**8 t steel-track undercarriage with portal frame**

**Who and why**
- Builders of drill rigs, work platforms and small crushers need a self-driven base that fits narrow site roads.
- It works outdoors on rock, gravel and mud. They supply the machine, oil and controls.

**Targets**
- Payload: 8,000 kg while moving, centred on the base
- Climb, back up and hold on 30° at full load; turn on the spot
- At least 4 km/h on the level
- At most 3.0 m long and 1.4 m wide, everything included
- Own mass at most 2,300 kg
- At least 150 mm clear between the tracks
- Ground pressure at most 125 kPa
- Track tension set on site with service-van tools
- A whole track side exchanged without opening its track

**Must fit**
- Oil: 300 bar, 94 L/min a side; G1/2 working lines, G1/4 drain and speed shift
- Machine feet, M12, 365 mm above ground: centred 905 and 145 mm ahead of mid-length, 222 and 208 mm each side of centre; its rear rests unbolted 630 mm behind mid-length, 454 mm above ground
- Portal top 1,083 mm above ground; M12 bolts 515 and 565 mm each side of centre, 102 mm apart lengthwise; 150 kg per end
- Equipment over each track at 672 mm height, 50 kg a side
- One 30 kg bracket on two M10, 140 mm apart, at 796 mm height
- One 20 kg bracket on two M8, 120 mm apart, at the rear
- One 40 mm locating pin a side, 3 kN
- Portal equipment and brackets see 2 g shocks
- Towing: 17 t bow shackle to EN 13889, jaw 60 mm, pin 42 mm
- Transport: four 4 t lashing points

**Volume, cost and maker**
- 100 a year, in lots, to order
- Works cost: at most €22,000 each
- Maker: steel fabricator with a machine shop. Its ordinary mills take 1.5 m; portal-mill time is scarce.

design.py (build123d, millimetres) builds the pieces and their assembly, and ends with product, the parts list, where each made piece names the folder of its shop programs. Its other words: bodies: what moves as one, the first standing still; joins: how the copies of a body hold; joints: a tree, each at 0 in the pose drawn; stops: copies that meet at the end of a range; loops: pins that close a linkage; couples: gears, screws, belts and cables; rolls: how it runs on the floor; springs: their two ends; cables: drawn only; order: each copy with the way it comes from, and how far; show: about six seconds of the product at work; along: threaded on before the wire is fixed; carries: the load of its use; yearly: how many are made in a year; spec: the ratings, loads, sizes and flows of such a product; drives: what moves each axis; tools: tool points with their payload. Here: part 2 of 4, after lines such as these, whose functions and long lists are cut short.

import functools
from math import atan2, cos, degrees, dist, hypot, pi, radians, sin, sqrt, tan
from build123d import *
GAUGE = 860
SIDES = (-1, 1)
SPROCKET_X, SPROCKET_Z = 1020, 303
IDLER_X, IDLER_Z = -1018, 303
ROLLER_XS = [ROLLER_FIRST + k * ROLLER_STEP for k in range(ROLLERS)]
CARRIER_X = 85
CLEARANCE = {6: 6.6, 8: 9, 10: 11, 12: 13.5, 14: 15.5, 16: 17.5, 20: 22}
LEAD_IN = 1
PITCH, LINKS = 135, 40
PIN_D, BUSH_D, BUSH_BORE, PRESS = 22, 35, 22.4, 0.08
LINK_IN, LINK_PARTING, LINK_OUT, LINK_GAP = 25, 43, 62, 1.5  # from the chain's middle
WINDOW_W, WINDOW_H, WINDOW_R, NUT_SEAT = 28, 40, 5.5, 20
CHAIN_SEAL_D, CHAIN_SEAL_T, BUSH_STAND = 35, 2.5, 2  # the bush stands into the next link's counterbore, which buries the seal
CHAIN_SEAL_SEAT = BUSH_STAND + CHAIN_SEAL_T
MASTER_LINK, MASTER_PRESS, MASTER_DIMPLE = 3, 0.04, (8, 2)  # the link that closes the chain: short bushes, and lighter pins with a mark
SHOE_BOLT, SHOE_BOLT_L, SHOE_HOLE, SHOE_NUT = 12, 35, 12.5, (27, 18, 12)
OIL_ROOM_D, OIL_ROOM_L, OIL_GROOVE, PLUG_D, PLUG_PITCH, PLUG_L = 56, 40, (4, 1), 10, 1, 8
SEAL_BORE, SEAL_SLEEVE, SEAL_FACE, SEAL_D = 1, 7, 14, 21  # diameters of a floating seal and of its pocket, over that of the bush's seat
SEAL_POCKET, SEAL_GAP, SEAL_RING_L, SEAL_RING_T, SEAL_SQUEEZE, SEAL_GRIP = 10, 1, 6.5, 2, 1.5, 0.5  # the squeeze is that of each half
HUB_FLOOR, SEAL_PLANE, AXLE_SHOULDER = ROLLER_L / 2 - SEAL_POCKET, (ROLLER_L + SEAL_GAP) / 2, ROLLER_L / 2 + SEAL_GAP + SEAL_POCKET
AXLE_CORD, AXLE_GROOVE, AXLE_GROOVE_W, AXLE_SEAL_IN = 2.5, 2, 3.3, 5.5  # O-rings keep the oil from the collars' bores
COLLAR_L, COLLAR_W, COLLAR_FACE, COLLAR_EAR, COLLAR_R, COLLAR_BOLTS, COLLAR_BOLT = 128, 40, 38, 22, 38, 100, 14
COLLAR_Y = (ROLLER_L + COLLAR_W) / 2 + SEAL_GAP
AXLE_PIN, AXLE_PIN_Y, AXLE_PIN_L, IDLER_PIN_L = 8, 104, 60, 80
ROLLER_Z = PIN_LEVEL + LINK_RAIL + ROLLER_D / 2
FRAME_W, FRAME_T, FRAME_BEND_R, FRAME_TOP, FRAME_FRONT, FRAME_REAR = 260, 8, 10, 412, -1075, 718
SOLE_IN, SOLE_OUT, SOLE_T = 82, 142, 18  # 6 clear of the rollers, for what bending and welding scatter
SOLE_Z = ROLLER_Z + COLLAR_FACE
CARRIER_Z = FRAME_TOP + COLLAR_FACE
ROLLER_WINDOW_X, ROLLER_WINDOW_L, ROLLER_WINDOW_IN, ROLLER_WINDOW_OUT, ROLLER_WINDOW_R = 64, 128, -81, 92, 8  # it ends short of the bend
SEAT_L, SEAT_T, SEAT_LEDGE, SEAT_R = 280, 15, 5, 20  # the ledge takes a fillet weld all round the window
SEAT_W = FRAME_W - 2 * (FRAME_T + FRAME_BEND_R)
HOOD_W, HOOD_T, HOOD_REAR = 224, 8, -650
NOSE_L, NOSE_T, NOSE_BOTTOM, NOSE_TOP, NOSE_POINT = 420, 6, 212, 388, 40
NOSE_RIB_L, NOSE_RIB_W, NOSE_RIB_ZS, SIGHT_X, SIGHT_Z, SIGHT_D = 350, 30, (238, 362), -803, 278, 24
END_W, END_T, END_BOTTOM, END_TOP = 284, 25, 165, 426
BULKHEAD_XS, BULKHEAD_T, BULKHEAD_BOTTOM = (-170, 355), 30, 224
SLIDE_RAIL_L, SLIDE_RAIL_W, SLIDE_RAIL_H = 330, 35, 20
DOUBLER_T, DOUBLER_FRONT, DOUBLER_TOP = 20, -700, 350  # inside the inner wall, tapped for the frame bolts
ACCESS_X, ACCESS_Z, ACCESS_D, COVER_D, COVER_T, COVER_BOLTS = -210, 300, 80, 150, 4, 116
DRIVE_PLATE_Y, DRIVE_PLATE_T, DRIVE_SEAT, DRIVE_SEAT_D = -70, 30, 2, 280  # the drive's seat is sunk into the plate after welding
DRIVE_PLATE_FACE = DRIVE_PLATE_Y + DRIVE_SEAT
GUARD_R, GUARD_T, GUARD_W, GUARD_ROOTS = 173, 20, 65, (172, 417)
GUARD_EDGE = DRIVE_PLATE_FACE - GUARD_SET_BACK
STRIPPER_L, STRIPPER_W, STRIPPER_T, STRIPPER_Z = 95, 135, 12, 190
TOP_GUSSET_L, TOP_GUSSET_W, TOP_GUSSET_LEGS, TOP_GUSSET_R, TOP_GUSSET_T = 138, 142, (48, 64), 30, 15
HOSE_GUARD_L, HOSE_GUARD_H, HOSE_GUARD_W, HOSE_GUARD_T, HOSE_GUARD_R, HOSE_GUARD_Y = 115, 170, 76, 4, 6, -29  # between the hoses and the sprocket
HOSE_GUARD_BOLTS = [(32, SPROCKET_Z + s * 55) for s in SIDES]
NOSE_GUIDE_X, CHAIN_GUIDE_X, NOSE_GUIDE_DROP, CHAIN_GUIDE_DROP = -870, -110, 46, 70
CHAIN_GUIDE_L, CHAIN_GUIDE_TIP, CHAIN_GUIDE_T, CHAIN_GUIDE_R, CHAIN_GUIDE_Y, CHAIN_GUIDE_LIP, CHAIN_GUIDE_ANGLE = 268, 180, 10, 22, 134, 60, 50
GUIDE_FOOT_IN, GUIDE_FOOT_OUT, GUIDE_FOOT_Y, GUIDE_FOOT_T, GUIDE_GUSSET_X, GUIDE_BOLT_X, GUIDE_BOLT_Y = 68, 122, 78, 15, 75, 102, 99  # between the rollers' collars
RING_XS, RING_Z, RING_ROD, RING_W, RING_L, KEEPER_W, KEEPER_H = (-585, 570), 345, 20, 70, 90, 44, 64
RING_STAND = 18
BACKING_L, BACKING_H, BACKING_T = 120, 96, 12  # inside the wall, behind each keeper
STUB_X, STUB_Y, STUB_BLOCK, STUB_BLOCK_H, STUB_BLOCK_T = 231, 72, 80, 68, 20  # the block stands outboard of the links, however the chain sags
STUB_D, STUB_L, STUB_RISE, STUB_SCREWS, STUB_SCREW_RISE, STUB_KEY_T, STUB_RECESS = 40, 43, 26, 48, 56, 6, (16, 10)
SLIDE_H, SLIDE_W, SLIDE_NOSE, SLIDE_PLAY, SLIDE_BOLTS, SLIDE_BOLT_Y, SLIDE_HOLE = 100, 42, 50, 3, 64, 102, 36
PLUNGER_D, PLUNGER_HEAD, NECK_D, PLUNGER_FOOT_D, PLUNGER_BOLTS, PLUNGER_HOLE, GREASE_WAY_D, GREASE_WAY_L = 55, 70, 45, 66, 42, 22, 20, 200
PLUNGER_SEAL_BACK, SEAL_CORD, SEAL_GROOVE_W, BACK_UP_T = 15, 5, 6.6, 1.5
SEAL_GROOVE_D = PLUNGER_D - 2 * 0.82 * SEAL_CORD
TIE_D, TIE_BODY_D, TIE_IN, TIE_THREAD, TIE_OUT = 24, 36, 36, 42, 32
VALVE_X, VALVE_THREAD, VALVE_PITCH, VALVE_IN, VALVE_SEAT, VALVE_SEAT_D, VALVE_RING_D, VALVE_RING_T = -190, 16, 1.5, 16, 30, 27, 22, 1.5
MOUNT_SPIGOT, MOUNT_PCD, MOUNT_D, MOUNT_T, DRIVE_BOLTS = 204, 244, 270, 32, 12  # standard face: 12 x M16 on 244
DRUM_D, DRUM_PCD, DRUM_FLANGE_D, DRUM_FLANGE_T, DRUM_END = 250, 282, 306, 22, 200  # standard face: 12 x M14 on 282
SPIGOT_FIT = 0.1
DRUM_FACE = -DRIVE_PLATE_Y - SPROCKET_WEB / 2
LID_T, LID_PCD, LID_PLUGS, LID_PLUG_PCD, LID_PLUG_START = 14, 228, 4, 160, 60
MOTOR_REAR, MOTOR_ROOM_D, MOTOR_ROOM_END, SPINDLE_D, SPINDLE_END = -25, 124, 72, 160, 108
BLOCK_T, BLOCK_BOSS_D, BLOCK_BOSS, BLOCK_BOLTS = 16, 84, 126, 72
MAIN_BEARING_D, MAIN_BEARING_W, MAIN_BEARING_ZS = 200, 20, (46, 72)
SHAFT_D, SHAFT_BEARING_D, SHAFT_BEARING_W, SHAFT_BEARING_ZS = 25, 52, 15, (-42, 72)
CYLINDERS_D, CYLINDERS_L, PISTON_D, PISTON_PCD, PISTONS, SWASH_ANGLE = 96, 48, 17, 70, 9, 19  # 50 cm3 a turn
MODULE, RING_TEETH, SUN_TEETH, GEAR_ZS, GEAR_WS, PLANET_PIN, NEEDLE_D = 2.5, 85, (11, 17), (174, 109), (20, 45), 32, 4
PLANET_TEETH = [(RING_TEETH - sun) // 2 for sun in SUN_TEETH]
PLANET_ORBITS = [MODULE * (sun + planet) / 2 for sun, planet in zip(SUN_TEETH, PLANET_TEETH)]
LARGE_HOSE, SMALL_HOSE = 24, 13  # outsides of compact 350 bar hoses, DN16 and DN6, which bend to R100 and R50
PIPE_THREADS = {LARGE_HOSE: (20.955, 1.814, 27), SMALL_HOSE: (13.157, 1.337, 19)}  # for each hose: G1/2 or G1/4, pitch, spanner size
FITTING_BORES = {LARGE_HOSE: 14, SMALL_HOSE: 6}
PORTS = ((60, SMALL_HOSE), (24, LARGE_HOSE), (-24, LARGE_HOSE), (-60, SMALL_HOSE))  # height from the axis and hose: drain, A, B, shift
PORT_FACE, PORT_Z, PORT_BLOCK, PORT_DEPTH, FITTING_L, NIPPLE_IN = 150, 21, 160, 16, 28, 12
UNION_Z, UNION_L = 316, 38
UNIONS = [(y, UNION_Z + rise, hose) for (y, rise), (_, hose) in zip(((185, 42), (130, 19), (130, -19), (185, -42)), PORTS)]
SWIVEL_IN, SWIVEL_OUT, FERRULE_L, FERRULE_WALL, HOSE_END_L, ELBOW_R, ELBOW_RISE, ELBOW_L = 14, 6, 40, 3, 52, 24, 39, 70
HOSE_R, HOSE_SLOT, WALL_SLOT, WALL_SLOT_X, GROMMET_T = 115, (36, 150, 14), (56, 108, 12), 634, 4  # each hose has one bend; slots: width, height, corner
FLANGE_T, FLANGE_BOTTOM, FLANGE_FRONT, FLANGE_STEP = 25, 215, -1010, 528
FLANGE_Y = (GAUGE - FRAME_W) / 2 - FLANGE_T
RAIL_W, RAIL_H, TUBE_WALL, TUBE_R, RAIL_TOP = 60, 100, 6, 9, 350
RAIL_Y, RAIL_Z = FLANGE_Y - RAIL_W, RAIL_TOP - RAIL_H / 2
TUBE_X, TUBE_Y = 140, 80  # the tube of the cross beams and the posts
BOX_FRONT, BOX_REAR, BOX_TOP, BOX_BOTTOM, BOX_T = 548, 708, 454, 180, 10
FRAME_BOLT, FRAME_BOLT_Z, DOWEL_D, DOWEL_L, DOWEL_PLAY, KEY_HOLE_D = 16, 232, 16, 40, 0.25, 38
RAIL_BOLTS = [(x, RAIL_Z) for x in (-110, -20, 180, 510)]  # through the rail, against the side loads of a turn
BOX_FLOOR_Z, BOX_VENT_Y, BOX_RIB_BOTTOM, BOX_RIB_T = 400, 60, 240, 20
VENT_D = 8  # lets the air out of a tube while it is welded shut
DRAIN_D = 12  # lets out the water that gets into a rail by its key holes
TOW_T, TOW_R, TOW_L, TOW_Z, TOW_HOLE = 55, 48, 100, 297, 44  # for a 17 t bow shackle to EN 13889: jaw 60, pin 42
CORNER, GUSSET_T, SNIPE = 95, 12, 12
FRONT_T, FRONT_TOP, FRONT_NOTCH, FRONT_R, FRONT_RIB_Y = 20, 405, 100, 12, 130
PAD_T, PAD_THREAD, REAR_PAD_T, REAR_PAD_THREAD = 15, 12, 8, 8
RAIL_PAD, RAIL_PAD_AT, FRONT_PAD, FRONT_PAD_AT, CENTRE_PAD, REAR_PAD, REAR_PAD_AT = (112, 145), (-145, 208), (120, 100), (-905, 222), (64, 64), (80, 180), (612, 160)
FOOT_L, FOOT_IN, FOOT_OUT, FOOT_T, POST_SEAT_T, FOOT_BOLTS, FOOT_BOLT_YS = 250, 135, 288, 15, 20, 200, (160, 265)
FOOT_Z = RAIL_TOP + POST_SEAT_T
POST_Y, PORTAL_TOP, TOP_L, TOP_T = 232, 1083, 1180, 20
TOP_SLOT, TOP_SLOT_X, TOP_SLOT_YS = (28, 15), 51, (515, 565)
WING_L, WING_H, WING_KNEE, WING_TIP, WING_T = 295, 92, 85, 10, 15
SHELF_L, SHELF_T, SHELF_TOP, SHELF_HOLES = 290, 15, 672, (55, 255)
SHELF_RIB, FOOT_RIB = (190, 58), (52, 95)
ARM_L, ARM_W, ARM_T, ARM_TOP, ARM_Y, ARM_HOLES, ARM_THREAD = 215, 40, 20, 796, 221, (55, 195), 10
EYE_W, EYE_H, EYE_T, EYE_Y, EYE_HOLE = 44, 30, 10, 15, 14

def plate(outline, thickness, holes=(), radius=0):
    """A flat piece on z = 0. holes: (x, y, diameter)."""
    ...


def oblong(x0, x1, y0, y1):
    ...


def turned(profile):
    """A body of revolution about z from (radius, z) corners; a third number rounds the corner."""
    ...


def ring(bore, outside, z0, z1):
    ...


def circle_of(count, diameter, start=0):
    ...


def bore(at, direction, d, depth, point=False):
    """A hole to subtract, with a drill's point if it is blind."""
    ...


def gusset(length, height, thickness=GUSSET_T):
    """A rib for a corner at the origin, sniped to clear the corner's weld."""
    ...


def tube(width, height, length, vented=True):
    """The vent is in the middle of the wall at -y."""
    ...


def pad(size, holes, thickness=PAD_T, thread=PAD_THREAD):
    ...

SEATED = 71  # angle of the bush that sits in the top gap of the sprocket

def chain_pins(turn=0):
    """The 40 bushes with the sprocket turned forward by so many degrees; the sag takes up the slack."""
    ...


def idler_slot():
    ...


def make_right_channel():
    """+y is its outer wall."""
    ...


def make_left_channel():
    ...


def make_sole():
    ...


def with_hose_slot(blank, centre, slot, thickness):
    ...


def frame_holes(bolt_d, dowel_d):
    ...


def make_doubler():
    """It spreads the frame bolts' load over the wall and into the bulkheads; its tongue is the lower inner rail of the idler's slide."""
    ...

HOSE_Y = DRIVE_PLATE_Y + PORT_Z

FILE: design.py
def make_end_plate():
    half = END_W / 2
    outline = [(-half, END_BOTTOM), (half, END_BOTTOM), (half, END_TOP - 12), (half - 12, END_TOP), (12 - half, END_TOP), (-half, END_TOP - 12)]
    return with_hose_slot(plate(outline, END_T, [(y, z, 8) for y, z in HOSE_GUARD_BOLTS]), (HOSE_Y, SPROCKET_Z), HOSE_SLOT, END_T)


def make_bulkhead():
    """It is notched for the doubler."""
    half, top, corner = FRAME_W / 2 - FRAME_T, FRAME_TOP - FRAME_T, 20
    outline = [(DOUBLER_T - half, BULKHEAD_BOTTOM), (half, BULKHEAD_BOTTOM), (half, top - corner), (half - corner, top), (corner - half, top), (-half, top - corner),
               (-half, DOUBLER_TOP + SNIPE), (DOUBLER_T - half, DOUBLER_TOP + SNIPE)]
    return plate(outline, BULKHEAD_T, [(0, IDLER_Z + s * PLUNGER_BOLTS / 2, CLEARANCE[12]) for s in SIDES])


def make_slide_rail():
    return plate(oblong(0, SLIDE_RAIL_L, -SLIDE_RAIL_W / 2, SLIDE_RAIL_W / 2), SLIDE_RAIL_H)


def make_roller_seat():
    """It frames the carrier roller's window under the channel's top, and is tapped for the collar; +y is outward."""
    with BuildPart() as seat:
        with BuildSketch():
            Rectangle(SEAT_L, SEAT_W)
            with Locations((0, (ROLLER_WINDOW_IN + ROLLER_WINDOW_OUT) / 2)):
                RectangleRounded(ROLLER_WINDOW_L - 2 * SEAT_LEDGE, ROLLER_WINDOW_OUT - ROLLER_WINDOW_IN - 2 * SEAT_LEDGE, SEAT_R, mode=Mode.SUBTRACT)
            with Locations((CARRIER_X - ROLLER_WINDOW_X, -COLLAR_Y)):
                with GridLocations(COLLAR_BOLTS, 0, 2, 1):
                    Circle(COLLAR_BOLT / 2, mode=Mode.SUBTRACT)
        extrude(amount=SEAT_T)
    return seat.part


def make_keeper_backing():
    return plate(oblong(-BACKING_L / 2, BACKING_L / 2, -BACKING_H / 2, BACKING_H / 2), BACKING_T, radius=10)


def make_hood():
    slot = idler_slot()
    with BuildPart() as hood:
        with BuildSketch():
            Polygon(*oblong(FRAME_FRONT, HOOD_REAR, -HOOD_W / 2, HOOD_W / 2), align=None)
            add(slot, mode=Mode.SUBTRACT)
        extrude(amount=HOOD_T)
    return hood.part


def make_nose_plate():
    rear, middle = FRAME_FRONT + NOSE_L, (NOSE_TOP + NOSE_BOTTOM) / 2
    outline = [(FRAME_FRONT, NOSE_BOTTOM), (rear - NOSE_POINT, NOSE_BOTTOM), (rear, middle - NOSE_POINT), (rear, middle + NOSE_POINT), (rear - NOSE_POINT, NOSE_TOP), (FRAME_FRONT, NOSE_TOP)]
    return plate(outline, NOSE_T, [(SIGHT_X, SIGHT_Z, SIGHT_D)])


def make_nose_rib():
    return plate(oblong(FRAME_FRONT + 10, FRAME_FRONT + 10 + NOSE_RIB_L, -NOSE_RIB_W / 2, NOSE_RIB_W / 2), NOSE_T, radius=6)


def make_access_cover():
    with BuildPart() as cover:
        with BuildSketch():
            Circle(COVER_D / 2)
            with Locations((0, COVER_BOLTS / 2), (0, -COVER_BOLTS / 2)):
                Circle(CLEARANCE[8] / 2, mode=Mode.SUBTRACT)
        extrude(amount=COVER_T)
    return cover.part


GUARD_ROOT_X = FRAME_REAR + END_T - SPROCKET_X


def guard_angles():
    """Where the band's two legs leave its round end, about the drive's axis."""
    lower, upper = ((GUARD_ROOT_X, z - SPROCKET_Z) for z in GUARD_ROOTS)
    touch = lambda p, way: round(degrees(atan2(p[1], p[0])) + way * degrees(atan2(sqrt(hypot(*p) ** 2 - GUARD_R**2), GUARD_R)))
    return touch(lower, 1), touch(upper, -1)


def guard_line(r):
    """Root and tangent point of the lower leg, the far point, tangent point and root of the upper leg."""
    a0, a1 = map(radians, guard_angles())
    root = lambda a: (GUARD_ROOT_X, (r - GUARD_ROOT_X * cos(a)) / sin(a))
    return root(a0), (r * cos(a0), r * sin(a0)), (r, 0), (r * cos(a1), r * sin(a1)), root(a1)


def make_left_drive_plate():
    """The drive is bolted to the seat in its top."""
    low, start, far, end, high = guard_line(GUARD_R - GUARD_T)
    with BuildPart() as part:
        with BuildSketch():
            with BuildLine():
                Polyline(end, high, low, start)
                ThreePointArc(start, far, end)
            make_face()
            Circle((MOUNT_SPIGOT + SPIGOT_FIT) / 2, mode=Mode.SUBTRACT)
            with Locations(*circle_of(DRIVE_BOLTS, MOUNT_PCD)):
                Circle(CLEARANCE[16] / 2, mode=Mode.SUBTRACT)
        extrude(amount=DRIVE_PLATE_T)
        add(bore((0, 0, DRIVE_PLATE_T), (0, 0, -1), DRIVE_SEAT_D, DRIVE_SEAT), mode=Mode.SUBTRACT)
    return part.part


def make_right_drive_plate():
    with BuildPart() as part:
        add(mirror(make_left_drive_plate(), Plane.XY, mode=Mode.PRIVATE))
    return part.part


def make_guard_band():
    inner, outer = guard_line(GUARD_R - GUARD_T), guard_line(GUARD_R)
    low, high = guard_angles()
    cut_back = [(outer[k][0] - GUARD_T * cos(radians(a)), outer[k][1] - GUARD_T * sin(radians(a))) for k, a in ((0, low), (4, high))]
    with BuildPart() as band:
        with BuildSketch():
            with BuildLine():
                Polyline(inner[1], cut_back[0], outer[0], outer[1])
                ThreePointArc(*outer[1:4])
                Polyline(outer[3], outer[4], cut_back[1], inner[3])
                ThreePointArc(*inner[1:4])
            make_face()
        extrude(amount=GUARD_W)
    return band.part


def make_stripper():
    return gusset(STRIPPER_L, STRIPPER_W, STRIPPER_T)


def make_top_gusset():
    """It braces the drive plate to the end plate, above the hoses, and is cut away for the teeth."""
    along, across = TOP_GUSSET_LEGS
    corners = [(TOP_GUSSET_L, along), (across, along), (across, TOP_GUSSET_W)]
    with BuildPart() as brace:
        with BuildSketch() as sketch:
            Polygon((SNIPE, 0), (TOP_GUSSET_L, 0), *corners, (0, TOP_GUSSET_W), (0, SNIPE), align=None)
            fillet([sketch.vertices().sort_by_distance(corner)[0] for corner in corners], TOP_GUSSET_R)
        extrude(amount=TOP_GUSSET_T)
    return brace.part


def make_hose_guard():
    """An angle: one leg is bolted to the end plate at x = 0, the other keeps stones from the teeth off the hoses."""
    t, r = HOSE_GUARD_T, HOSE_GUARD_R
    with BuildPart() as guard:
        with BuildSketch() as sketch:
            Polygon((0, 0), (HOSE_GUARD_L, 0), (HOSE_GUARD_L, t), (t, t), (t, HOSE_GUARD_W), (0, HOSE_GUARD_W), align=None)
            fillet(sketch.vertices().sort_by_distance((t, t))[0], r)
            fillet(sketch.vertices().sort_by_distance((0, 0))[0], r + t)
        extrude(amount=HOSE_GUARD_H / 2, both=True)
        for y, z in HOSE_GUARD_BOLTS:
            add(bore((0, y - HOSE_GUARD_Y, z - SPROCKET_Z), (1, 0, 0), CLEARANCE[8], t), mode=Mode.SUBTRACT)
    return guard.part


def guide_line(drop, out=0):
    """Across a chain guide, so far out from its inner face: top edge, start and end of the bend, tip. The sole is at z = 0."""
    a, r, centre = radians(CHAIN_GUIDE_ANGLE), CHAIN_GUIDE_R + out, CHAIN_GUIDE_Y - CHAIN_GUIDE_T - CHAIN_GUIDE_R
    y, z = centre + r * cos(a), -drop - r * sin(a)
    return (centre + r, 0), (centre + r, -drop), (y, z), (y - CHAIN_GUIDE_LIP * sin(a), z - CHAIN_GUIDE_LIP * cos(a))


def guide_skirt(drop):
    """Its lip slants in under the rollers, to 6 from the pins. With two feet and two gussets it bears 15 kN from the side."""
    inner, outer, half, tip = guide_line(drop), guide_line(drop, CHAIN_GUIDE_T), CHAIN_GUIDE_L / 2, CHAIN_GUIDE_TIP / 2
    with BuildPart() as guide:
        with BuildSketch(Plane.YZ):
            with BuildLine():
                Polyline(inner[1], inner[0], outer[0], outer[1])
                RadiusArc(outer[1], outer[2], CHAIN_GUIDE_R + CHAIN_GUIDE_T)
                Polyline(outer[2], outer[3], inner[3], inner[2])
                RadiusArc(inner[1], inner[2], CHAIN_GUIDE_R)
            make_face()
        extrude(amount=half, both=True)
        with BuildSketch(Plane.XZ):
            Polygon((half, 0), (-half, 0), (-half, -GUIDE_FOOT_T), (-tip, -drop), (-tip, -half - drop), (tip, -half - drop), (tip, -drop), (half, -GUIDE_FOOT_T), align=None)
        extrude(amount=-CHAIN_GUIDE_Y, mode=Mode.INTERSECT)
    return guide.part


def make_chain_guide():
    return guide_skirt(CHAIN_GUIDE_DROP)


def make_nose_guide():
    """It is shallower, as the chain rises toward the idler."""
    return guide_skirt(NOSE_GUIDE_DROP)


def make_guide_foot():
    return plate(oblong(GUIDE_FOOT_IN, GUIDE_FOOT_OUT, GUIDE_FOOT_Y, CHAIN_GUIDE_Y - CHAIN_GUIDE_T), GUIDE_FOOT_T, [(GUIDE_BOLT_X, GUIDE_BOLT_Y, CLEARANCE[16])])


def guide_gusset(drop):
    """It ties the lip to a foot, and is sniped for the foot's weld and for the bend."""
    (wall, _), knee, bent, _ = guide_line(drop)
    toe = (SOLE_IN, bent[1] - (bent[0] - SOLE_IN) / tan(radians(CHAIN_GUIDE_ANGLE)))
    return plate([(SOLE_IN, -GUIDE_FOOT_T), toe, bent, knee, (wall, -GUIDE_FOOT_T - 8), (wall - 8, -GUIDE_FOOT_T)], CHAIN_GUIDE_T)


def make_guide_gusset():
    return guide_gusset(CHAIN_GUIDE_DROP)


def make_nose_gusset():
    return guide_gusset(NOSE_GUIDE_DROP)


STUB_KEY_SCREWS = [(s * STUB_SCREWS / 2, STUB_SCREW_RISE) for s in SIDES]


def make_stub_block():
    """It holds the stub; z outward, y up from the frame."""
    return plate(oblong(-STUB_BLOCK / 2, STUB_BLOCK / 2, 0, STUB_BLOCK_H), STUB_BLOCK_T, [(0, STUB_RISE, STUB_D), *((x, y, 8) for x, y in STUB_KEY_SCREWS)])


def stub_profile():
    shank, groove = (STUB_D - 0.1) / 2, STUB_D / 2 - 4
    return [(0, -STUB_BLOCK_T), (shank - LEAD_IN, -STUB_BLOCK_T), (shank, LEAD_IN - STUB_BLOCK_T), (shank, -0.2), (groove, -0.2), (groove, STUB_KEY_T + 0.2), (shank, STUB_KEY_T + 0.2),
            (shank, STUB_L - 1.5), (shank - 1.5, STUB_L), (0, STUB_L)]


def make_stub():
    with BuildPart() as stub:
        add(turned(stub_profile()))
        add(bore((0, 0, STUB_L), (0, 0, -1), *STUB_RECESS, True), mode=Mode.SUBTRACT)
    return stub.part


def make_stub_key():
    """A keeper plate in the stub's groove."""
    low = STUB_RISE + STUB_D / 2 - 3.5
    return plate(oblong(-STUB_BLOCK / 2, STUB_BLOCK / 2, low, STUB_BLOCK_H), STUB_KEY_T, [(x, y, CLEARANCE[8]) for x, y in STUB_KEY_SCREWS])


# ================================================================ centre frame
BOX_INSIDE_TOP = BOX_TOP - BOX_T


def make_flange_plate():
    rear = BOX_REAR + 4
    outline = [(FLANGE_FRONT, FLANGE_BOTTOM), (rear, FLANGE_BOTTOM), (rear, BOX_INSIDE_TOP), (BOX_FRONT, BOX_INSIDE_TOP), (FLANGE_STEP, FRAME_TOP - 10),
               (FLANGE_STEP, RAIL_TOP), (FLANGE_FRONT + 160, RAIL_TOP), (FLANGE_FRONT + 50, FRONT_TOP), (FLANGE_FRONT, FRONT_TOP)]
    return with_hose_slot(plate(outline, FLANGE_T, frame_holes(CLEARANCE[FRAME_BOLT], DOWEL_D)), (WALL_SLOT_X, UNION_Z), WALL_SLOT, FLANGE_T)


def make_rail():
    """The bolts go through its wall at +x; a socket reaches each through the other wall. It drains either way up: the rail pad shuts the upper hole."""
    with BuildPart() as rail:
        add(tube(RAIL_W, RAIL_H, BOX_FRONT - FLANGE_FRONT, vented=False))
        for x, _ in RAIL_BOLTS:
            for way, d in zip(SIDES, (KEY_HOLE_D, CLEARANCE[FRAME_BOLT])):
                add(bore((0, 0, x - FLANGE_FRONT), (way, 0, 0), d, RAIL_W), mode=Mode.SUBTRACT)
        add(bore((0, -RAIL_H / 2, RAIL_PAD_AT[0] - FLANGE_FRONT), (0, 1, 0), DRAIN_D, RAIL_H), mode=Mode.SUBTRACT)
    return rail.part


def make_cross_beam():
    return tube(TUBE_X, TUBE_Y, 2 * RAIL_Y)


def make_rear_web():
    return plate(oblong(-FLANGE_Y, FLANGE_Y, BOX_BOTTOM, BOX_INSIDE_TOP), BOX_T)


def make_front_web():
    return plate(oblong(-FLANGE_Y, FLANGE_Y, BOX_BOTTOM, BOX_INSIDE_TOP), BOX_T, [(s * y, z, round(PIPE_THREADS[hose][0] + 1)) for s in SIDES for y, z, hose in UNIONS])


def make_box_top():
    return plate(oblong(BOX_FRONT, BOX_REAR + 4, -FLANGE_Y - FLANGE_T - 8, FLANGE_Y + FLANGE_T + 8), BOX_T, radius=4)


def make_box_floor():
    """It closes the box above the unions, which are reached from below."""
    with BuildPart() as floor:
        with BuildSketch():
            Rectangle(BOX_REAR - BOX_FRONT - 2 * BOX_T, 2 * FLANGE_Y)
            with Locations((0, BOX_VENT_Y)):
                Circle(VENT_D / 2, mode=Mode.SUBTRACT)
        extrude(amount=BOX_T)
    return floor.part


def make_box_rib():
    """It ties the rear web, behind the tow lug, to the front web."""
    half = (BOX_REAR - BOX_FRONT) / 2 - BOX_T
    side = [(half, BOX_RIB_BOTTOM), (half, BOX_FLOOR_Z - SNIPE), (half - SNIPE, BOX_FLOOR_Z)]
    return plate(side + [(-x, z) for x, z in reversed(side)], BOX_RIB_T)


def make_tow_lug():
    with BuildPart() as lug:
        with BuildSketch():
            Polygon(*oblong(0, TOW_L, -TOW_R, TOW_R), align=None)
            with Locations((TOW_L, 0)):
                Circle(TOW_R)
                Circle(TOW_HOLE / 2, mode=Mode.SUBTRACT)
        extrude(amount=TOW_T)
    return lug.part


def make_corner_gusset():
    return gusset(CORNER, CORNER)


def make_front_plate():
    half, low, notch = FLANGE_Y + FLANGE_T - 8, RAIL_TOP - RAIL_H, FRONT_NOTCH / 2
    with BuildPart() as front:
        with BuildSketch() as sketch:
            Polygon(*oblong(-half, half, low, FRONT_TOP), align=None)
            Polygon(*oblong(-notch, notch, RAIL_TOP, FRONT_TOP), align=None, mode=Mode.SUBTRACT)
            fillet([v for v in sketch.vertices() if abs(v.X) < FRONT_NOTCH], FRONT_R)
        extrude(amount=FRONT_T)
    return front.part


def make_front_rib():
    return gusset(TUBE_X - 15, FRONT_TOP - RAIL_Z - TUBE_Y / 2)


def make_rail_pad():
    return pad(RAIL_PAD, [(0, s * 55) for s in SIDES])


def make_front_pad():
    return pad(FRONT_PAD, [(s * 42, 0) for s in SIDES])


def make_centre_pad():
    return pad(CENTRE_PAD, [(0, 0)])


def make_rear_pad():
    return pad(REAR_PAD, [(0, s * 60) for s in SIDES], REAR_PAD_T, REAR_PAD_THREAD)


def foot_plate(thickness, hole, *more_holes):
    return plate(oblong(-FOOT_L / 2, FOOT_L / 2, FOOT_IN, FOOT_OUT), thickness, [*((s * FOOT_BOLTS / 2, y, hole) for s in SIDES for y in FOOT_BOLT_YS), *more_holes], 6)


def make_post_seat():
    return foot_plate(POST_SEAT_T, 16)


# ================================================================ portal
def make_foot():
    return foot_plate(FOOT_T, CLEARANCE[16], (0, POST_Y, 2 * VENT_D))


def make_post():
    return tube(TUBE_X, TUBE_Y, PORTAL_TOP - TOP_T - FOOT_Z - FOOT_T, vented=False)


def make_top_plate():
    with BuildPart() as top:
        with BuildSketch():
            RectangleRounded(TUBE_X, TOP_L, 6)
            with Locations(*[(a * TOP_SLOT_X, b * y) for a in SIDES for b in SIDES for y in TOP_SLOT_YS]):
                SlotOverall(*TOP_SLOT, rotation=90, mode=Mode.SUBTRACT)
        extrude(amount=TOP_T)
    return top.part


def make_wing():
    return plate([(SNIPE, 0), (WING_L, 0), (WING_L, WING_TIP), (WING_KNEE, WING_H), (0, WING_H), (0, SNIPE)], WING_T)


def make_shelf():
    return plate(oblong(-TUBE_X / 2, TUBE_X / 2, 0, SHELF_L), SHELF_T, [(0, y, PAD_THREAD) for y in SHELF_HOLES])


def make_shelf_rib():
    return gusset(*SHELF_RIB)


def make_foot_rib():
    return gusset(*FOOT_RIB)


def make_arm():
    return plate(oblong(0, ARM_L, -ARM_W / 2, ARM_W / 2), ARM_T, [(x, 0, ARM_THREAD) for x in ARM_HOLES])


def make_eye():
    with BuildPart() as eye:
        with BuildSketch() as sketch:
            Polygon(*oblong(-EYE_W / 2, EYE_W / 2, -EYE_H, 0), align=None)
            fillet(sketch.vertices().group_by(Axis.Y)[0], 12)
            with Locations((0, -EYE_H / 2)):
                Circle(EYE_HOLE / 2, mode=Mode.SUBTRACT)
        extrude(amount=EYE_T)
    return eye.part


# ================================================================ the bought travel drive
BLOCK_SCREWS, LID_SCREWS = circle_of(6, 176), circle_of(DRIVE_BOLTS, LID_PCD, 15)
HOLD_Z, HOLD_T = GEAR_ZS[1] + GEAR_WS[1] + 0.5, 9


def make_drive_housing():
    """Motor case, mounting flange and spindle in one forging, with the hardened posts of the second planets; the hold plate ties their ends."""
    room, flange, seat = MOTOR_ROOM_D / 2, MOUNT_D / 2, SHAFT_BEARING_D / 2
    bearing_end = SHAFT_BEARING_ZS[1] + SHAFT_BEARING_W
    with BuildPart() as housing:
        add(turned([(room, MOTOR_REAR), (MOUNT_SPIGOT / 2, MOTOR_REAR), (MOUNT_SPIGOT / 2, 0), (flange, 0), (flange, MOUNT_T), (SPINDLE_D / 2 + 6, MOUNT_T), (SPINDLE_D / 2 + 6, MAIN_BEARING_ZS[0]),
                    (SPINDLE_D / 2, MAIN_BEARING_ZS[0]), (SPINDLE_D / 2, SPINDLE_END), (14, SPINDLE_END), (14, bearing_end + 8), (21, bearing_end + 8), (21, bearing_end), (seat, bearing_end), (seat, MOTOR_ROOM_END),
                    (room - 6, MOTOR_ROOM_END), (room - 6, BRAKE_END), (room, BRAKE_END)]))
        for inner, top in ((MOUNT_SPIGOT / 2, MOUNT_T), (DRUM_D / 2 + 3, PORT_Z + 16)):
            with BuildSketch(Plane.XY.offset(DRIVE_SEAT + 1)):
                Polygon(*oblong(-PORT_FACE, -inner, -PORT_BLOCK / 2, PORT_BLOCK / 2), align=None)
            extrude(amount=top - DRIVE_SEAT - 1)
        with BuildSketch(Plane.XY.offset(SPINDLE_END)):
            with Locations(*circle_of(3, 2 * PLANET_ORBITS[1])):
                Circle(PLANET_PIN / 2)
        extrude(amount=HOLD_Z - SPINDLE_END)
        for x, y in circle_of(DRIVE_BOLTS, MOUNT_PCD):
            add(bore((x, y, 0), (0, 0, 1), 16, 26), mode=Mode.SUBTRACT)
        for x, y in BLOCK_SCREWS:
            add(bore((x, y, MOTOR_REAR), (0, 0, 1), 10, 22), mode=Mode.SUBTRACT)
        for x, y in circle_of(3, 2 * PLANET_ORBITS[1]):
            add(bore((x, y, HOLD_Z), (0, 0, -1), 8, 16), mode=Mode.SUBTRACT)
        for rise, hose in PORTS:
            add(bore((-PORT_FACE, rise, PORT_Z), (1, 0, 0), PIPE_THREADS[hose][0], PORT_DEPTH), mode=Mode.SUBTRACT)
    return housing.part


BRAKE_DISCS, BRAKE_DISC_T, BRAKE_END = 4, 2, 14
BRAKE_START = BRAKE_END - 2 * BRAKE_DISCS * BRAKE_DISC_T
CAP_AT, CAP_RISE = (-62, -42), 62


def make_valve_block():
    """The motor's rear cover with the counterbalance and shift valves and the brake-release boss."""
    back, boss_end = MOTOR_REAR - BLOCK_T, MOTOR_REAR - BLOCK_BOSS
    with BuildPart() as block:
        add(turned([(0, MOTOR_REAR), (MOUNT_SPIGOT / 2 - 2, MOTOR_REAR), (MOUNT_SPIGOT / 2 - 2, back + 3), (MOUNT_SPIGOT / 2 - 5, back), (BLOCK_BOSS_D / 2, back), (BLOCK_BOSS_D / 2, boss_end + 3),
                    (BLOCK_BOSS_D / 2 - 3, boss_end), (28, boss_end), (26, boss_end - 3), (0, boss_end - 3)]))
        with BuildSketch(Plane.XY.offset(boss_end + 14)):
            RectangleRounded(BLOCK_BOLTS + 16, BLOCK_BOLTS + 16, 24)
            with GridLocations(BLOCK_BOLTS, BLOCK_BOLTS, 2, 2):
                Circle(13)
        extrude(amount=20)
        with BuildSketch(Plane.XY.offset(back)):
            with Locations((-4, -32)):
                RectangleRounded(132, 76, 14)
            with Locations((48, 12)):
                Circle(36)
        extrude(amount=-42)
        with BuildSketch(Plane.XY.offset(back)):
            with Locations((-20, -58), (16, -58)):
                SlotOverall(62, 26, rotation=90)
        extrude(amount=-56)
        with BuildSketch(Plane.XY.offset(back)):
            with Locations(CAP_AT):
                Circle(16)
        extrude(amount=-CAP_RISE)
        for x, y in BLOCK_SCREWS:
            add(bore((x, y, MOTOR_REAR), (0, 0, -1), CLEARANCE[10], BLOCK_T), mode=Mode.SUBTRACT)
            add(bore((x, y, back), (0, 0, -1), 18, 60), mode=Mode.SUBTRACT)
        add(bore((*CAP_AT, back - CAP_RISE), (0, 0, 1), PIPE_THREADS[LARGE_HOSE][0], 14), mode=Mode.SUBTRACT)
        with BuildSketch(Plane.XY.offset(boss_end + 14)):
            with GridLocations(BLOCK_BOLTS, BLOCK_BOLTS, 2, 2):
                RegularPolygon(9, 6)
        extrude(amount=-7)
        add(bore((0, 0, MOTOR_REAR), (0, 0, -1), SHAFT_BEARING_D, MOTOR_REAR - SHAFT_BEARING_ZS[0]), mode=Mode.SUBTRACT)
        add(bore((0, 0, MOTOR_REAR), (0, 0, -1), 44, MOTOR_REAR - SHAFT_BEARING_ZS[0] + 3), mode=Mode.SUBTRACT)
    return block.part


def make_port_cap():
    return turned([(0, 10), (PIPE_THREADS[LARGE_HOSE][0] / 2, 10), (PIPE_THREADS[LARGE_HOSE][0] / 2, 0), (18, 0), (18, -11), (15, -14), (0, -14)])


def make_motor_rotor():
    """Shaft, first sun, cylinder block and pistons."""
    front, sun = MOTOR_REAR + 1 + CYLINDERS_L, MODULE * SUN_TEETH[0] / 2 - 0.25
    with BuildPart() as rotor:
        add(turned([(0, SHAFT_BEARING_ZS[0]), (SHAFT_D / 2, SHAFT_BEARING_ZS[0]), (SHAFT_D / 2, SHAFT_BEARING_ZS[0] + SHAFT_BEARING_W), (15, SHAFT_BEARING_ZS[0] + SHAFT_BEARING_W), (15, MOTOR_REAR + 1),
                    (CYLINDERS_D / 2, MOTOR_REAR + 1), (CYLINDERS_D / 2, front), (15, front), (15, SHAFT_BEARING_ZS[1]), (SHAFT_D / 2, SHAFT_BEARING_ZS[1]), (SHAFT_D / 2, GEAR_ZS[0]), (sun, GEAR_ZS[0]),
                    (sun, GEAR_ZS[0] + GEAR_WS[0]), (0, GEAR_ZS[0] + GEAR_WS[0])]))
        with BuildSketch(Plane.XY.offset(front)):
            with Locations(*circle_of(PISTONS, PISTON_PCD)):
                Circle(PISTON_D / 2)
        extrude(amount=11)
    return rotor.part


def make_swash_plate():
    with BuildPart() as swash:
        add(ring(34, MOTOR_ROOM_D - 12, 20, MOTOR_ROOM_END))
        split(bisect_by=Plane((0, 0, 51), z_dir=(0, sin(radians(SWASH_ANGLE)), cos(radians(SWASH_ANGLE)))))
    return swash.part


def make_friction_disc():
    return ring(CYLINDERS_D, MOTOR_ROOM_D - 3, 0, BRAKE_DISC_T)


def make_brake_plate():
    return ring(CYLINDERS_D + 3, MOTOR_ROOM_D, 0, BRAKE_DISC_T)


def make_brake_piston():
    return ring(CYLINDERS_D + 3, MOTOR_ROOM_D, MOTOR_REAR + 5, BRAKE_START)


def make_brake_spring():
    inner, outer = CYLINDERS_D / 2 + 2, MOTOR_ROOM_D / 2 - 0.5
    return turned([(inner, MOTOR_REAR + 5), (inner, MOTOR_REAR + 2), (outer - 1, MOTOR_REAR), (outer, MOTOR_REAR), (outer, MOTOR_REAR + 3), (inner + 1, MOTOR_REAR + 5)])


def races(bore_d, outside, width):
    middle, ball = (bore_d + outside) / 4, (outside - bore_d) / 7
    lip = middle - ball / 2
    inner = [(bore_d / 2, 0), (lip, 0), (lip, width * 0.25), (middle + ball, width * 0.4), (middle + ball, width * 0.6), (lip, width * 0.75), (lip, width), (bore_d / 2, width)]
    lip, track = middle + ball / 2, middle + ball + 0.03
    outer = [(lip, 0), (outside / 2, 0), (outside / 2, width), (lip, width), (lip, width * 0.66), (track, width * 0.61), (track, width * 0.39), (lip, width * 0.34)]
    return turned(inner), turned(outer)


def make_main_inner_ring():
    return races(SPINDLE_D, MAIN_BEARING_D, MAIN_BEARING_W)[0]


def make_main_outer_ring():
    return races(SPINDLE_D, MAIN_BEARING_D, MAIN_BEARING_W)[1]


def make_shaft_inner_ring():
    return races(SHAFT_D, SHAFT_BEARING_D, SHAFT_BEARING_W)[0]

def make_shaft_outer_ring():
    return races(SHAFT_D, SHAFT_BEARING_D, SHAFT_BEARING_W)[1]


def make_shaft_seal():
    return ring(SHAFT_D, 42, SHAFT_BEARING_ZS[1] + SHAFT_BEARING_W + 1, SHAFT_BEARING_ZS[1] + SHAFT_BEARING_W + 8)


def make_ring_nut():
    return ring(SPINDLE_D, SPINDLE_D + 13, MAIN_BEARING_ZS[1] + MAIN_BEARING_W, SPINDLE_END - 2)


def make_drum_seal():
    return ring(184, 210, MOUNT_T, MAIN_BEARING_ZS[0] - 3)


def make_drum():
    """Hub and ring gear, of nitrided steel."""
    back, seat, gear = DRUM_FACE - DRUM_FLANGE_T, MAIN_BEARING_D / 2, MODULE * RING_TEETH / 2 + 0.25
    rib = (MAIN_BEARING_ZS[0] + MAIN_BEARING_W, MAIN_BEARING_ZS[1])
    with BuildPart() as drum:
        add(turned([(105, MOUNT_T + 2), (DRUM_D / 2, MOUNT_T + 2), (DRUM_D / 2, back), (DRUM_FLANGE_D / 2, back), (DRUM_FLANGE_D / 2, DRUM_FACE), (DRUM_D / 2, DRUM_FACE), (DRUM_D / 2, DRUM_FACE + 22),
                    (DRUM_D / 2 - 1, DRUM_FACE + 24), (DRUM_D / 2 - 1, DRUM_END), (gear, DRUM_END), (gear, SPINDLE_END), (seat, SPINDLE_END - 6), (seat, rib[1]), (seat - 6, rib[1]), (seat - 6, rib[0]), (seat, rib[0]),
                    (seat, MAIN_BEARING_ZS[0] - 3), (105, MAIN_BEARING_ZS[0] - 3)]))
        for x, y in circle_of(DRIVE_BOLTS, DRUM_PCD):
            add(bore((x, y, back), (0, 0, 1), 14, DRUM_FLANGE_T), mode=Mode.SUBTRACT)
        for x, y in LID_SCREWS:
            add(bore((x, y, DRUM_END), (0, 0, -1), 8, 20), mode=Mode.SUBTRACT)
    return drum.part


def make_drum_cover():
    """Its twelve screws lie in notches of the rim; four oil plugs lie flush."""
    top, r = DRUM_END + LID_T, DRUM_D / 2 - 1
    with BuildPart() as cover:
        add(turned([(0, DRUM_END), (r, DRUM_END), (r, DRUM_END + 5), (r - 2, DRUM_END + 5), (r - 2, top - 1), (r - 3, top), (0, top)]))
        with BuildSketch(Plane.XY.offset(top)):
            with PolarLocations(LID_PCD / 2 + 8, DRIVE_BOLTS, 15):
                SlotCenterToCenter(18, 21)
            with Locations(*circle_of(LID_PLUGS, LID_PLUG_PCD, LID_PLUG_START)):
                Circle(11)
        extrude(amount=-8, mode=Mode.SUBTRACT)
        with BuildSketch(Plane.XY.offset(top - 8)):
            with Locations(*circle_of(LID_PLUGS, LID_PLUG_PCD, LID_PLUG_START)):
                Circle(7.5)
                RegularPolygon(4, 6, mode=Mode.SUBTRACT)
        extrude(amount=7.5)
        for x, y in LID_SCREWS:
            add(bore((x, y, DRUM_END), (0, 0, 1), CLEARANCE[8], LID_T), mode=Mode.SUBTRACT)
    return cover.part


def planet(stage):
    """Case-hardened; its bore is the outer race of a needle cage."""
    return ring(PLANET_PIN + 2 * NEEDLE_D + 0.1, MODULE * PLANET_TEETH[stage] - 0.5, GEAR_ZS[stage], GEAR_ZS[stage] + GEAR_WS[stage])


def needle_cage(stage):
    return ring(PLANET_PIN, PLANET_PIN + 2 * NEEDLE_D, GEAR_ZS[stage], GEAR_ZS[stage] + GEAR_WS[stage])


def make_first_planet():
    return planet(0)


def make_second_planet():
    return planet(1)


def make_planet_carrier():
    """The first stage's carrier with the second sun."""
    face, sun = GEAR_ZS[0] - 0.5, MODULE * SUN_TEETH[1] / 2 - 0.25
    with BuildPart() as carrier:
        add(turned([(SHAFT_D / 2 + 0.1, SPINDLE_END + 0.5), (sun, SPINDLE_END + 0.5), (sun, face - 9), (80, face - 9), (80, face), (SHAFT_D / 2 + 0.1, face)]))
        with BuildSketch(Plane.XY.offset(face)):
            with Locations(*circle_of(3, 2 * PLANET_ORBITS[0], 60)):
                Circle(PLANET_PIN / 2)
        extrude(amount=GEAR_WS[0] + 1)
        with BuildSketch(Plane.XY.offset(face + GEAR_WS[0] + 1)):
            with Locations(*circle_of(3, 2 * PLANET_ORBITS[0], 60)):
                Circle(PLANET_PIN / 2 + 7)
        extrude(amount=3)
    return carrier.part


def make_hold_plate():
    with BuildPart() as hold:
        add(ring(48, SPINDLE_D, HOLD_Z, HOLD_Z + HOLD_T))
        with Locations(*[(x, y, HOLD_Z + HOLD_T) for x, y in circle_of(3, 2 * PLANET_ORBITS[1])]):
            CounterBoreHole(CLEARANCE[8] / 2, 7.5, 8)
    return hold.part


# ================================================================ other bought parts
HEXAGON = {6: (10, 4), 8: (13, 5.3), 12: (18, 7.5), 16: (24, 10)}  # ISO 4017: across flats, head
SOCKET = {6: (10, 5), 8: (13, 6), 10: (16, 8), 14: (21, 12), 16: (24, 14)}  # ISO 4762: head, key
TIE_NUT = (36, 21.5, 33.8, 28.7)  # ISO 7040 M24: across flats, hexagon, collar, height
LOCK_NUT_T = 7
WASHER = {16: (17, 30, 3)}  # ISO 7089


def hexagon(across, z0, z1):
    with BuildPart() as part:
        with BuildSketch(Plane.XY.offset(z0)):
            RegularPolygon(across / 2, 6, major_radius=False)
        extrude(amount=z1 - z0)
    return part.part


def hex_bolt(d, length):
    across, head = HEXAGON[d]
    with BuildPart() as bolt:
        add(hexagon(across, 0, head))
        add(turned([(0, 0), (across, 0), (across, head - across * 0.3), (across * 0.48, head), (0, head)]), mode=Mode.INTERSECT)
        Cylinder(d / 2, length, align=(Align.CENTER, Align.CENTER, Align.MAX))
    return bolt.part


def socket_screw(d, length):
    head, key = SOCKET[d]
    with BuildPart() as screw:
        add(turned([(0, -length), (d / 2, -length), (d / 2, 0), (head / 2, 0), (head / 2, d * 0.9), (head / 2 - d * 0.1, d), (0, d)]))
        add(hexagon(key, d * 0.45, d), mode=Mode.SUBTRACT)
    return screw.part


def make_tie_nut():
    across, hex_height, collar, height = TIE_NUT
    with BuildPart() as nut:
        add(hexagon(across, 0, hex_height))
        add(turned([(0, hex_height), (collar / 2, hex_height), (collar / 2, height - 2.5), (collar / 2 - 2.5, height), (0, height)]))
        Hole(TIE_D / 2)
    return nut.part


def make_shoe_nut():
    """It bears on z = 0, and the link's window keeps it from turning."""
    width, length, height = SHOE_NUT
    with BuildPart() as part:
        with BuildSketch(Plane.XZ) as sketch:
            Polygon(*oblong(-width / 2, width / 2, -height, 0), align=None)
            fillet(sketch.vertices().group_by(Axis.Y)[-1], WINDOW_R)
        extrude(amount=length / 2, both=True)
        Hole(SHOE_BOLT / 2)
    return part.part


def washer(d):
    return ring(*WASHER[d][:2], 0, WASHER[d][2])


def chain_seal(bush_length):
    return ring(PIN_D + 1, CHAIN_SEAL_D, bush_length / 2 - LINK_PARTING, LINK_GAP / 2 + CHAIN_SEAL_SEAT)


def face_seal(seat_d):
    """One of the two hard rings of a floating seal; their lapped faces meet on z = 0."""
    b, sleeve, face = ((seat_d + more) / 2 for more in (SEAL_BORE, SEAL_SLEEVE, SEAL_FACE))
    return turned([(b, -SEAL_RING_L), (sleeve, -SEAL_RING_L), (sleeve, -SEAL_RING_T), (face, -SEAL_RING_T), (face, 0), (sleeve, 0), (b, -0.5)])


def seal_washer(seat_d):
    """The cone of rubber behind each ring, at its free size: it grips the pocket, and presses the ring on its mate."""
    sleeve, pocket, floor = (seat_d + SEAL_SLEEVE) / 2, (seat_d + SEAL_D) / 2 + SEAL_GRIP, HUB_FLOOR - SEAL_PLANE - SEAL_SQUEEZE
    return turned([(sleeve, -SEAL_RING_T), (sleeve, -SEAL_RING_L), (pocket - 3, floor), (pocket, floor), (pocket, -SEAL_RING_L), (sleeve + 3, -SEAL_RING_T)])


def make_oil_plug():
    with BuildPart() as plug:
        add(ring(0, PLUG_D, -PLUG_L, 0))
        add(hexagon(5, -4, 0), mode=Mode.SUBTRACT)
    return plug.part


def spring_pin(length):
    return ring(AXLE_PIN - 3, AXLE_PIN, -length / 2, length / 2)


def make_dowel():
    return turned([(0, 0), (DOWEL_D / 2 - 1.6, 0), (DOWEL_D / 2, 1.6), (DOWEL_D / 2, DOWEL_L - 1.6), (DOWEL_D / 2 - 1.6, DOWEL_L), (0, DOWEL_L)])


def o_ring(inside, cord):
    with BuildPart() as seal:
        Torus((inside + cord) / 2, cord / 2)
    return seal.part


def axle_seal(end_d):
    return o_ring(end_d - 2 * AXLE_CORD, AXLE_CORD)


def make_back_up_ring():
    """It keeps the plunger's O-ring out of the gap."""
    return ring(SEAL_GROOVE_D, PLUNGER_D, SEAL_GROOVE_W / 2, SEAL_GROOVE_W / 2 + BACK_UP_T)


def make_grease_valve():
    with BuildPart() as valve:
        add(turned([(2, -VALVE_IN), (VALVE_THREAD / 2, -VALVE_IN), (VALVE_THREAD / 2, 0), (8, 40), (3, 40), (3, 44), (4, 46), (4, 48), (2, 50)]))
        add(hexagon(VALVE_RING_D, 0, 34))
        Hole(2)
    return valve.part


def make_valve_ring():
    return ring(VALVE_THREAD + 0.2, VALVE_RING_D, 0, VALVE_RING_T)


def hose_fitting(hose, through):
    """It bears on z = 0; the end at +z takes a hose's swivel nut."""
    thread, _, across = PIPE_THREADS[hose]
    with BuildPart() as fitting:
        add(ring(0, thread, -through, FITTING_L))
        add(hexagon(across, 0, NIPPLE_IN))
        Hole(FITTING_BORES[hose] / 2)
    return fitting.part


def swivel_nut(hose):
    """It seats on a fitting's end, at z = 0."""
    thread, _, across = PIPE_THREADS[hose]
    with BuildPart() as nut:
        add(hexagon(across, -SWIVEL_IN, SWIVEL_OUT))
        add(bore((0, 0, 0), (0, 0, -1), thread, SWIVEL_IN), mode=Mode.SUBTRACT)
        Hole(FITTING_BORES[hose] / 2)
    return nut.part


def ferrule(hose, end):
    return ring(FITTING_BORES[hose], hose + 2 * FERRULE_WALL, end - FERRULE_L, end)


def hose_end(hose):
    with BuildPart() as end:
        add(swivel_nut(hose))
        add(ring(FITTING_BORES[hose], FITTING_BORES[hose] + 4, 0, HOSE_END_L))
        add(ferrule(hose, HOSE_END_L))
    return end.part


def hose_elbow(hose):
    """The hose leaves along x."""
    with BuildPart() as elbow:
        with BuildLine(Plane.XZ) as path:
            FilletPolyline((0, 0), (0, ELBOW_RISE), (ELBOW_L, ELBOW_RISE), radius=ELBOW_R)
        with BuildSketch():
            Circle(FITTING_BORES[hose] / 2 + 2)
            Circle(FITTING_BORES[hose] / 2, mode=Mode.SUBTRACT)
        sweep(path=path.line)
        add(swivel_nut(hose))
        add(Plane((0, 0, ELBOW_RISE), z_dir=(1, 0, 0)) * ferrule(hose, ELBOW_L))
    return elbow.part


def lock_nut(hose):
    thread, _, across = PIPE_THREADS[hose]
    with BuildPart() as nut:
        add(hexagon(across, 0, LOCK_NUT_T))
        Hole(thread / 2)
    return nut.part


def grommet(slot, length):
    width, height, corner = slot
    with BuildPart() as lining:
        with BuildSketch():
            RectangleRounded(*slot)
            RectangleRounded(width - 2 * GROMMET_T, height - 2 * GROMMET_T, corner - GROMMET_T, mode=Mode.SUBTRACT)
        extrude(amount=length)
    return lining.part


def make_lashing_ring():
    """Its straight bar is the x axis, and it hangs toward -y."""
    half, corner, straight = RING_W / 2, 12, RING_L - RING_W / 2
    with BuildPart() as link:
        with BuildLine() as path:
            FilletPolyline((-half, -straight), (-half, 0), (half, 0), (half, -straight), radius=corner)
            ThreePointArc((half, -straight), (0, -RING_L), (-half, -straight))
        with BuildSketch(Plane.XZ.offset(straight)):
            with Locations((-half, 0)):
                Circle(RING_ROD / 2)
        sweep(path=path.line)
    return link.part


def make_keeper():
    """A saddle over the ring's bar, which lies along x; the wall is at z = -RING_STAND."""
    with BuildPart() as keeper:
        with BuildSketch(Plane.YZ):
            Circle(RING_ROD / 2 + 10)
            Polygon((-KEEPER_H / 2, -RING_STAND), (KEEPER_H / 2, -RING_STAND), (RING_ROD / 2 + 9, 6), (-RING_ROD / 2 - 9, 6), align=None)
            Polygon(*oblong(-KEEPER_H, KEEPER_H, -KEEPER_H, -RING_STAND), align=None, mode=Mode.SUBTRACT)
            Circle(RING_ROD / 2 + 0.3, mode=Mode.SUBTRACT)
        extrude(amount=KEEPER_W / 2, both=True)
    return keeper.part


# ================================================================ places
def at(origin, z=(0, 0, 1), x=(1, 0, 0)):
    return Plane(origin, x_dir=x, z_dir=z).location


def track_y(side, out=0):
    return side * (GAUGE / 2 + out)


def across(side, x, z, out=0):
    """On a track, with the piece's z pointing outward."""
    return at((x, track_y(side, out), z), (0, side, 0))


def upright(x, y, z, thickness):
    """A plate that stands along x, its middle at y."""
    return at((x, y + thickness / 2, z), (0, -1, 0))


def crosswise(x, y, z, thickness, way=1, up=1):
    """A plate that stands across, its middle at x; its own x points to way * y and its own y to up * z."""
    return at((x - way * up * thickness / 2, y, z), (way * up, 0, 0), (0, way, 0))


def level(x, y, z, thickness, along=1, side=1):
    """A flat plate with its underside at z; its own x points to along * x and its own y to side * y."""
    return at((x, y, z + thickness * (along * side < 0)), (0, 0, along * side), (along, 0, 0))


def lengthwise(side, x):
    """On a tensioner's axis, with the piece's z toward the drive and its x outward."""
    return at((x, track_y(side), IDLER_Z), (1, 0, 0), (0, side, 0))


PINS = chain_pins()[0]
LINK_PLACES = [at((a[0], track_y(s), a[1]), (b[1] - a[1], 0, a[0] - b[0]), (b[0] - a[0], 0, b[1] - a[1])) for s in SIDES for a, b in zip(PINS, PINS[1:] + PINS[:1])]
TO_LEFT, TO_RIGHT = at((0, -LINK_PARTING, 0), (0, -1, 0)), at((0, LINK_PARTING, 0), (0, -1, 0))
ROLLER_PLACES = [at((x, track_y(s), ROLLER_Z), (0, -1, 0)) for s in SIDES for x in ROLLER_XS]
IDLER_PLACES = [at((IDLER_X, track_y(s), IDLER_Z), (0, -1, 0)) for s in SIDES]
CARRIER_PLACES = [across(s, CARRIER_X, CARRIER_Z) for s in SIDES]
DRIVE_PLACES = [across(s, SPROCKET_X, SPROCKET_Z, DRIVE_PLATE_Y) for s in SIDES]
SPROCKET_PLACES = [p * Pos(0, 0, -DRIVE_PLATE_Y) * Rot(0, 0, -s * SEATED) for s, p in zip(SIDES, DRIVE_PLACES)]
MASTER_BUSHES, MASTER_PINS = (MASTER_LINK, MASTER_LINK + 1), (MASTER_LINK - 1, MASTER_LINK)
MASTER_BUSH_PLACES, MASTER_PIN_PLACES = ([p for n, p in enumerate(LINK_PLACES) if n % LINKS in masters] for masters in (MASTER_BUSHES, MASTER_PINS))
BUSH_PLACES, PIN_PLACES = ([p for n, p in enumerate(LINK_PLACES) if n % LINKS not in masters] for masters in (MASTER_BUSHES, MASTER_PINS))
TURNS = [Rot(0, turn, 0) for turn in (180, 0)]
ROLLER_ENDS = [p * turn for p in ROLLER_PLACES for turn in TURNS] + [p * TURNS[0] for p in CARRIER_PLACES]  # z points to a sealed end
IDLER_ENDS = [p * Rot(turn, 0, 0) for p in IDLER_PLACES for turn in (180, 0)]
SEAL_HALVES = [Pos(0, 0, SEAL_PLANE) * turn for turn in reversed(TURNS)]  # the half that turns, and the fixed one
COLLAR_PLACES = [p * Pos(0, 0, COLLAR_Y) for p in ROLLER_ENDS[:-2]] + [at((CARRIER_X, track_y(s, -COLLAR_Y), CARRIER_Z), (0, -s, 0), (-s, 0, 0)) for s in SIDES]
NOSE_GUIDE_PLACES, CHAIN_GUIDE_PLACES = ([Pos(x, track_y(s), SOLE_Z) * Rot(0, 0, 90 - 90 * e) for s in SIDES for e in SIDES] for x in (NOSE_GUIDE_X, CHAIN_GUIDE_X))
GUIDE_PLACES = NOSE_GUIDE_PLACES + CHAIN_GUIDE_PLACES
SLIDE_RAILS = ((-1, 1), (1, -1), (1, 1))  # outward and up; the doubler is the fourth
GUSSET_PLACES = [Pos(FRAME_REAR + END_T, track_y(s, GUARD_EDGE), SPROCKET_Z + guard_line(GUARD_R - GUARD_T + TOP_GUSSET_T)[4][1]) * Rot(0, 90 - guard_angles()[1], 0) for s in SIDES]
PORT_PLACES = {size: [p * at((-PORT_FACE, rise, PORT_Z), (-1, 0, 0), (0, 0, 1)) for p in DRIVE_PLACES for rise, hose in PORTS if hose == size] for size in PIPE_THREADS}
UNION_PLACES = {size: [at((BOX_FRONT, s * y, z), (1, 0, 0), (0, s, 0)) for s in SIDES for y, z, hose in UNIONS if hose == size] for size in PIPE_THREADS}
KEEPER_PLACES = [at((x, track_y(s, FRAME_W / 2 + RING_STAND), RING_Z), (0, s, 0), (-s, 0, 0)) for s in SIDES for x in RING_XS]
STUB_PLACES = [at((STUB_X, track_y(s, STUB_Y), FRAME_TOP), (0, s, 0), (-s, 0, 0)) for s in SIDES]
BEAM_TOP = RAIL_Z + TUBE_Y / 2
POST_FOOT, POST_HEAD = FOOT_Z + FOOT_T, PORTAL_TOP - TOP_T

if __name__ == "__main__":
    piece = functools.cache(lambda make, *sizes: make(*sizes))
    assembly = Compound(children=[
        # side frames
        Pos(0, track_y(-1), 0) * make_left_channel(),  # Left channel-1
        Pos(0, track_y(1), 0) * make_right_channel(),  # Right channel-1
        *[level(0, track_y(s), SOLE_Z, SOLE_T, 1, e) * piece(make_sole) for s in SIDES for e in SIDES],  # Sole
        *[crosswise(FRAME_REAR + END_T / 2, track_y(s), 0, END_T, s) * piece(make_end_plate) for s in SIDES],  # End plate
        *[upright(0, track_y(s, FRAME_T + (DOUBLER_T - FRAME_W) / 2), 0, DOUBLER_T) * piece(make_doubler) for s in SIDES],  # Doubler
        *[crosswise(x + BULKHEAD_T / 2, track_y(s), 0, BULKHEAD_T, s) * piece(make_bulkhead) for s in SIDES for x in BULKHEAD_XS],  # Bulkhead
        *[Pos(FRAME_FRONT, track_y(s, e * (FRAME_W / 2 - FRAME_T - SLIDE_RAIL_W / 2)), IDLER_Z - SLIDE_RAIL_H / 2 + up * ((SLIDE_H + SLIDE_RAIL_H + SLIDE_PLAY) / 2)) * piece(make_slide_rail) for s in SIDES for e, up in SLIDE_RAILS],  # Slide rail
        *[level(ROLLER_WINDOW_X, track_y(s), FRAME_TOP - FRAME_T - SEAT_T, SEAT_T, 1, s) * piece(make_roller_seat) for s in SIDES],  # Roller seat
        *[upright(x, track_y(s, FRAME_W / 2 - FRAME_T - BACKING_T / 2), RING_Z, BACKING_T) * piece(make_keeper_backing) for s in SIDES for x in RING_XS],  # Keeper backing
        *[Pos(0, track_y(s), FRAME_TOP) * piece(make_hood) for s in SIDES],  # Hood
        *[upright(0, track_y(s, (FRAME_W + NOSE_T) / 2), 0, NOSE_T) * piece(make_nose_plate) for s in SIDES],  # Nose plate
        *[upright(0, track_y(s, (FRAME_W + 3 * NOSE_T) / 2), z, NOSE_T) * piece(make_nose_rib) for s in SIDES for z in NOSE_RIB_ZS],  # Nose rib
        at((SPROCKET_X, track_y(-1, DRIVE_PLATE_FACE - DRIVE_PLATE_T), SPROCKET_Z), (0, -1, 0)) * make_left_drive_plate(),  # Left drive plate-1
        at((SPROCKET_X, track_y(1, DRIVE_PLATE_FACE - DRIVE_PLATE_T), SPROCKET_Z), (0, -1, 0)) * make_right_drive_plate(),  # Right drive plate-1
        *[upright(SPROCKET_X, track_y(s, GUARD_EDGE - GUARD_W / 2), SPROCKET_Z, GUARD_W) * piece(make_guard_band) for s in SIDES],  # Guard band
        *[level(FRAME_REAR + END_T, track_y(s, DRIVE_PLATE_FACE), STRIPPER_Z, STRIPPER_T, 1, s) * piece(make_stripper) for s in SIDES],  # Stripper
        *[p * level(0, 0, -TOP_GUSSET_T, TOP_GUSSET_T, 1, s) * piece(make_top_gusset) for s, p in zip(SIDES, GUSSET_PLACES)],  # Top gusset
        *[at((FRAME_REAR + END_T, track_y(s, HOSE_GUARD_Y), SPROCKET_Z), (0, 0, s)) * piece(make_hose_guard) for s in SIDES],  # Hose guard
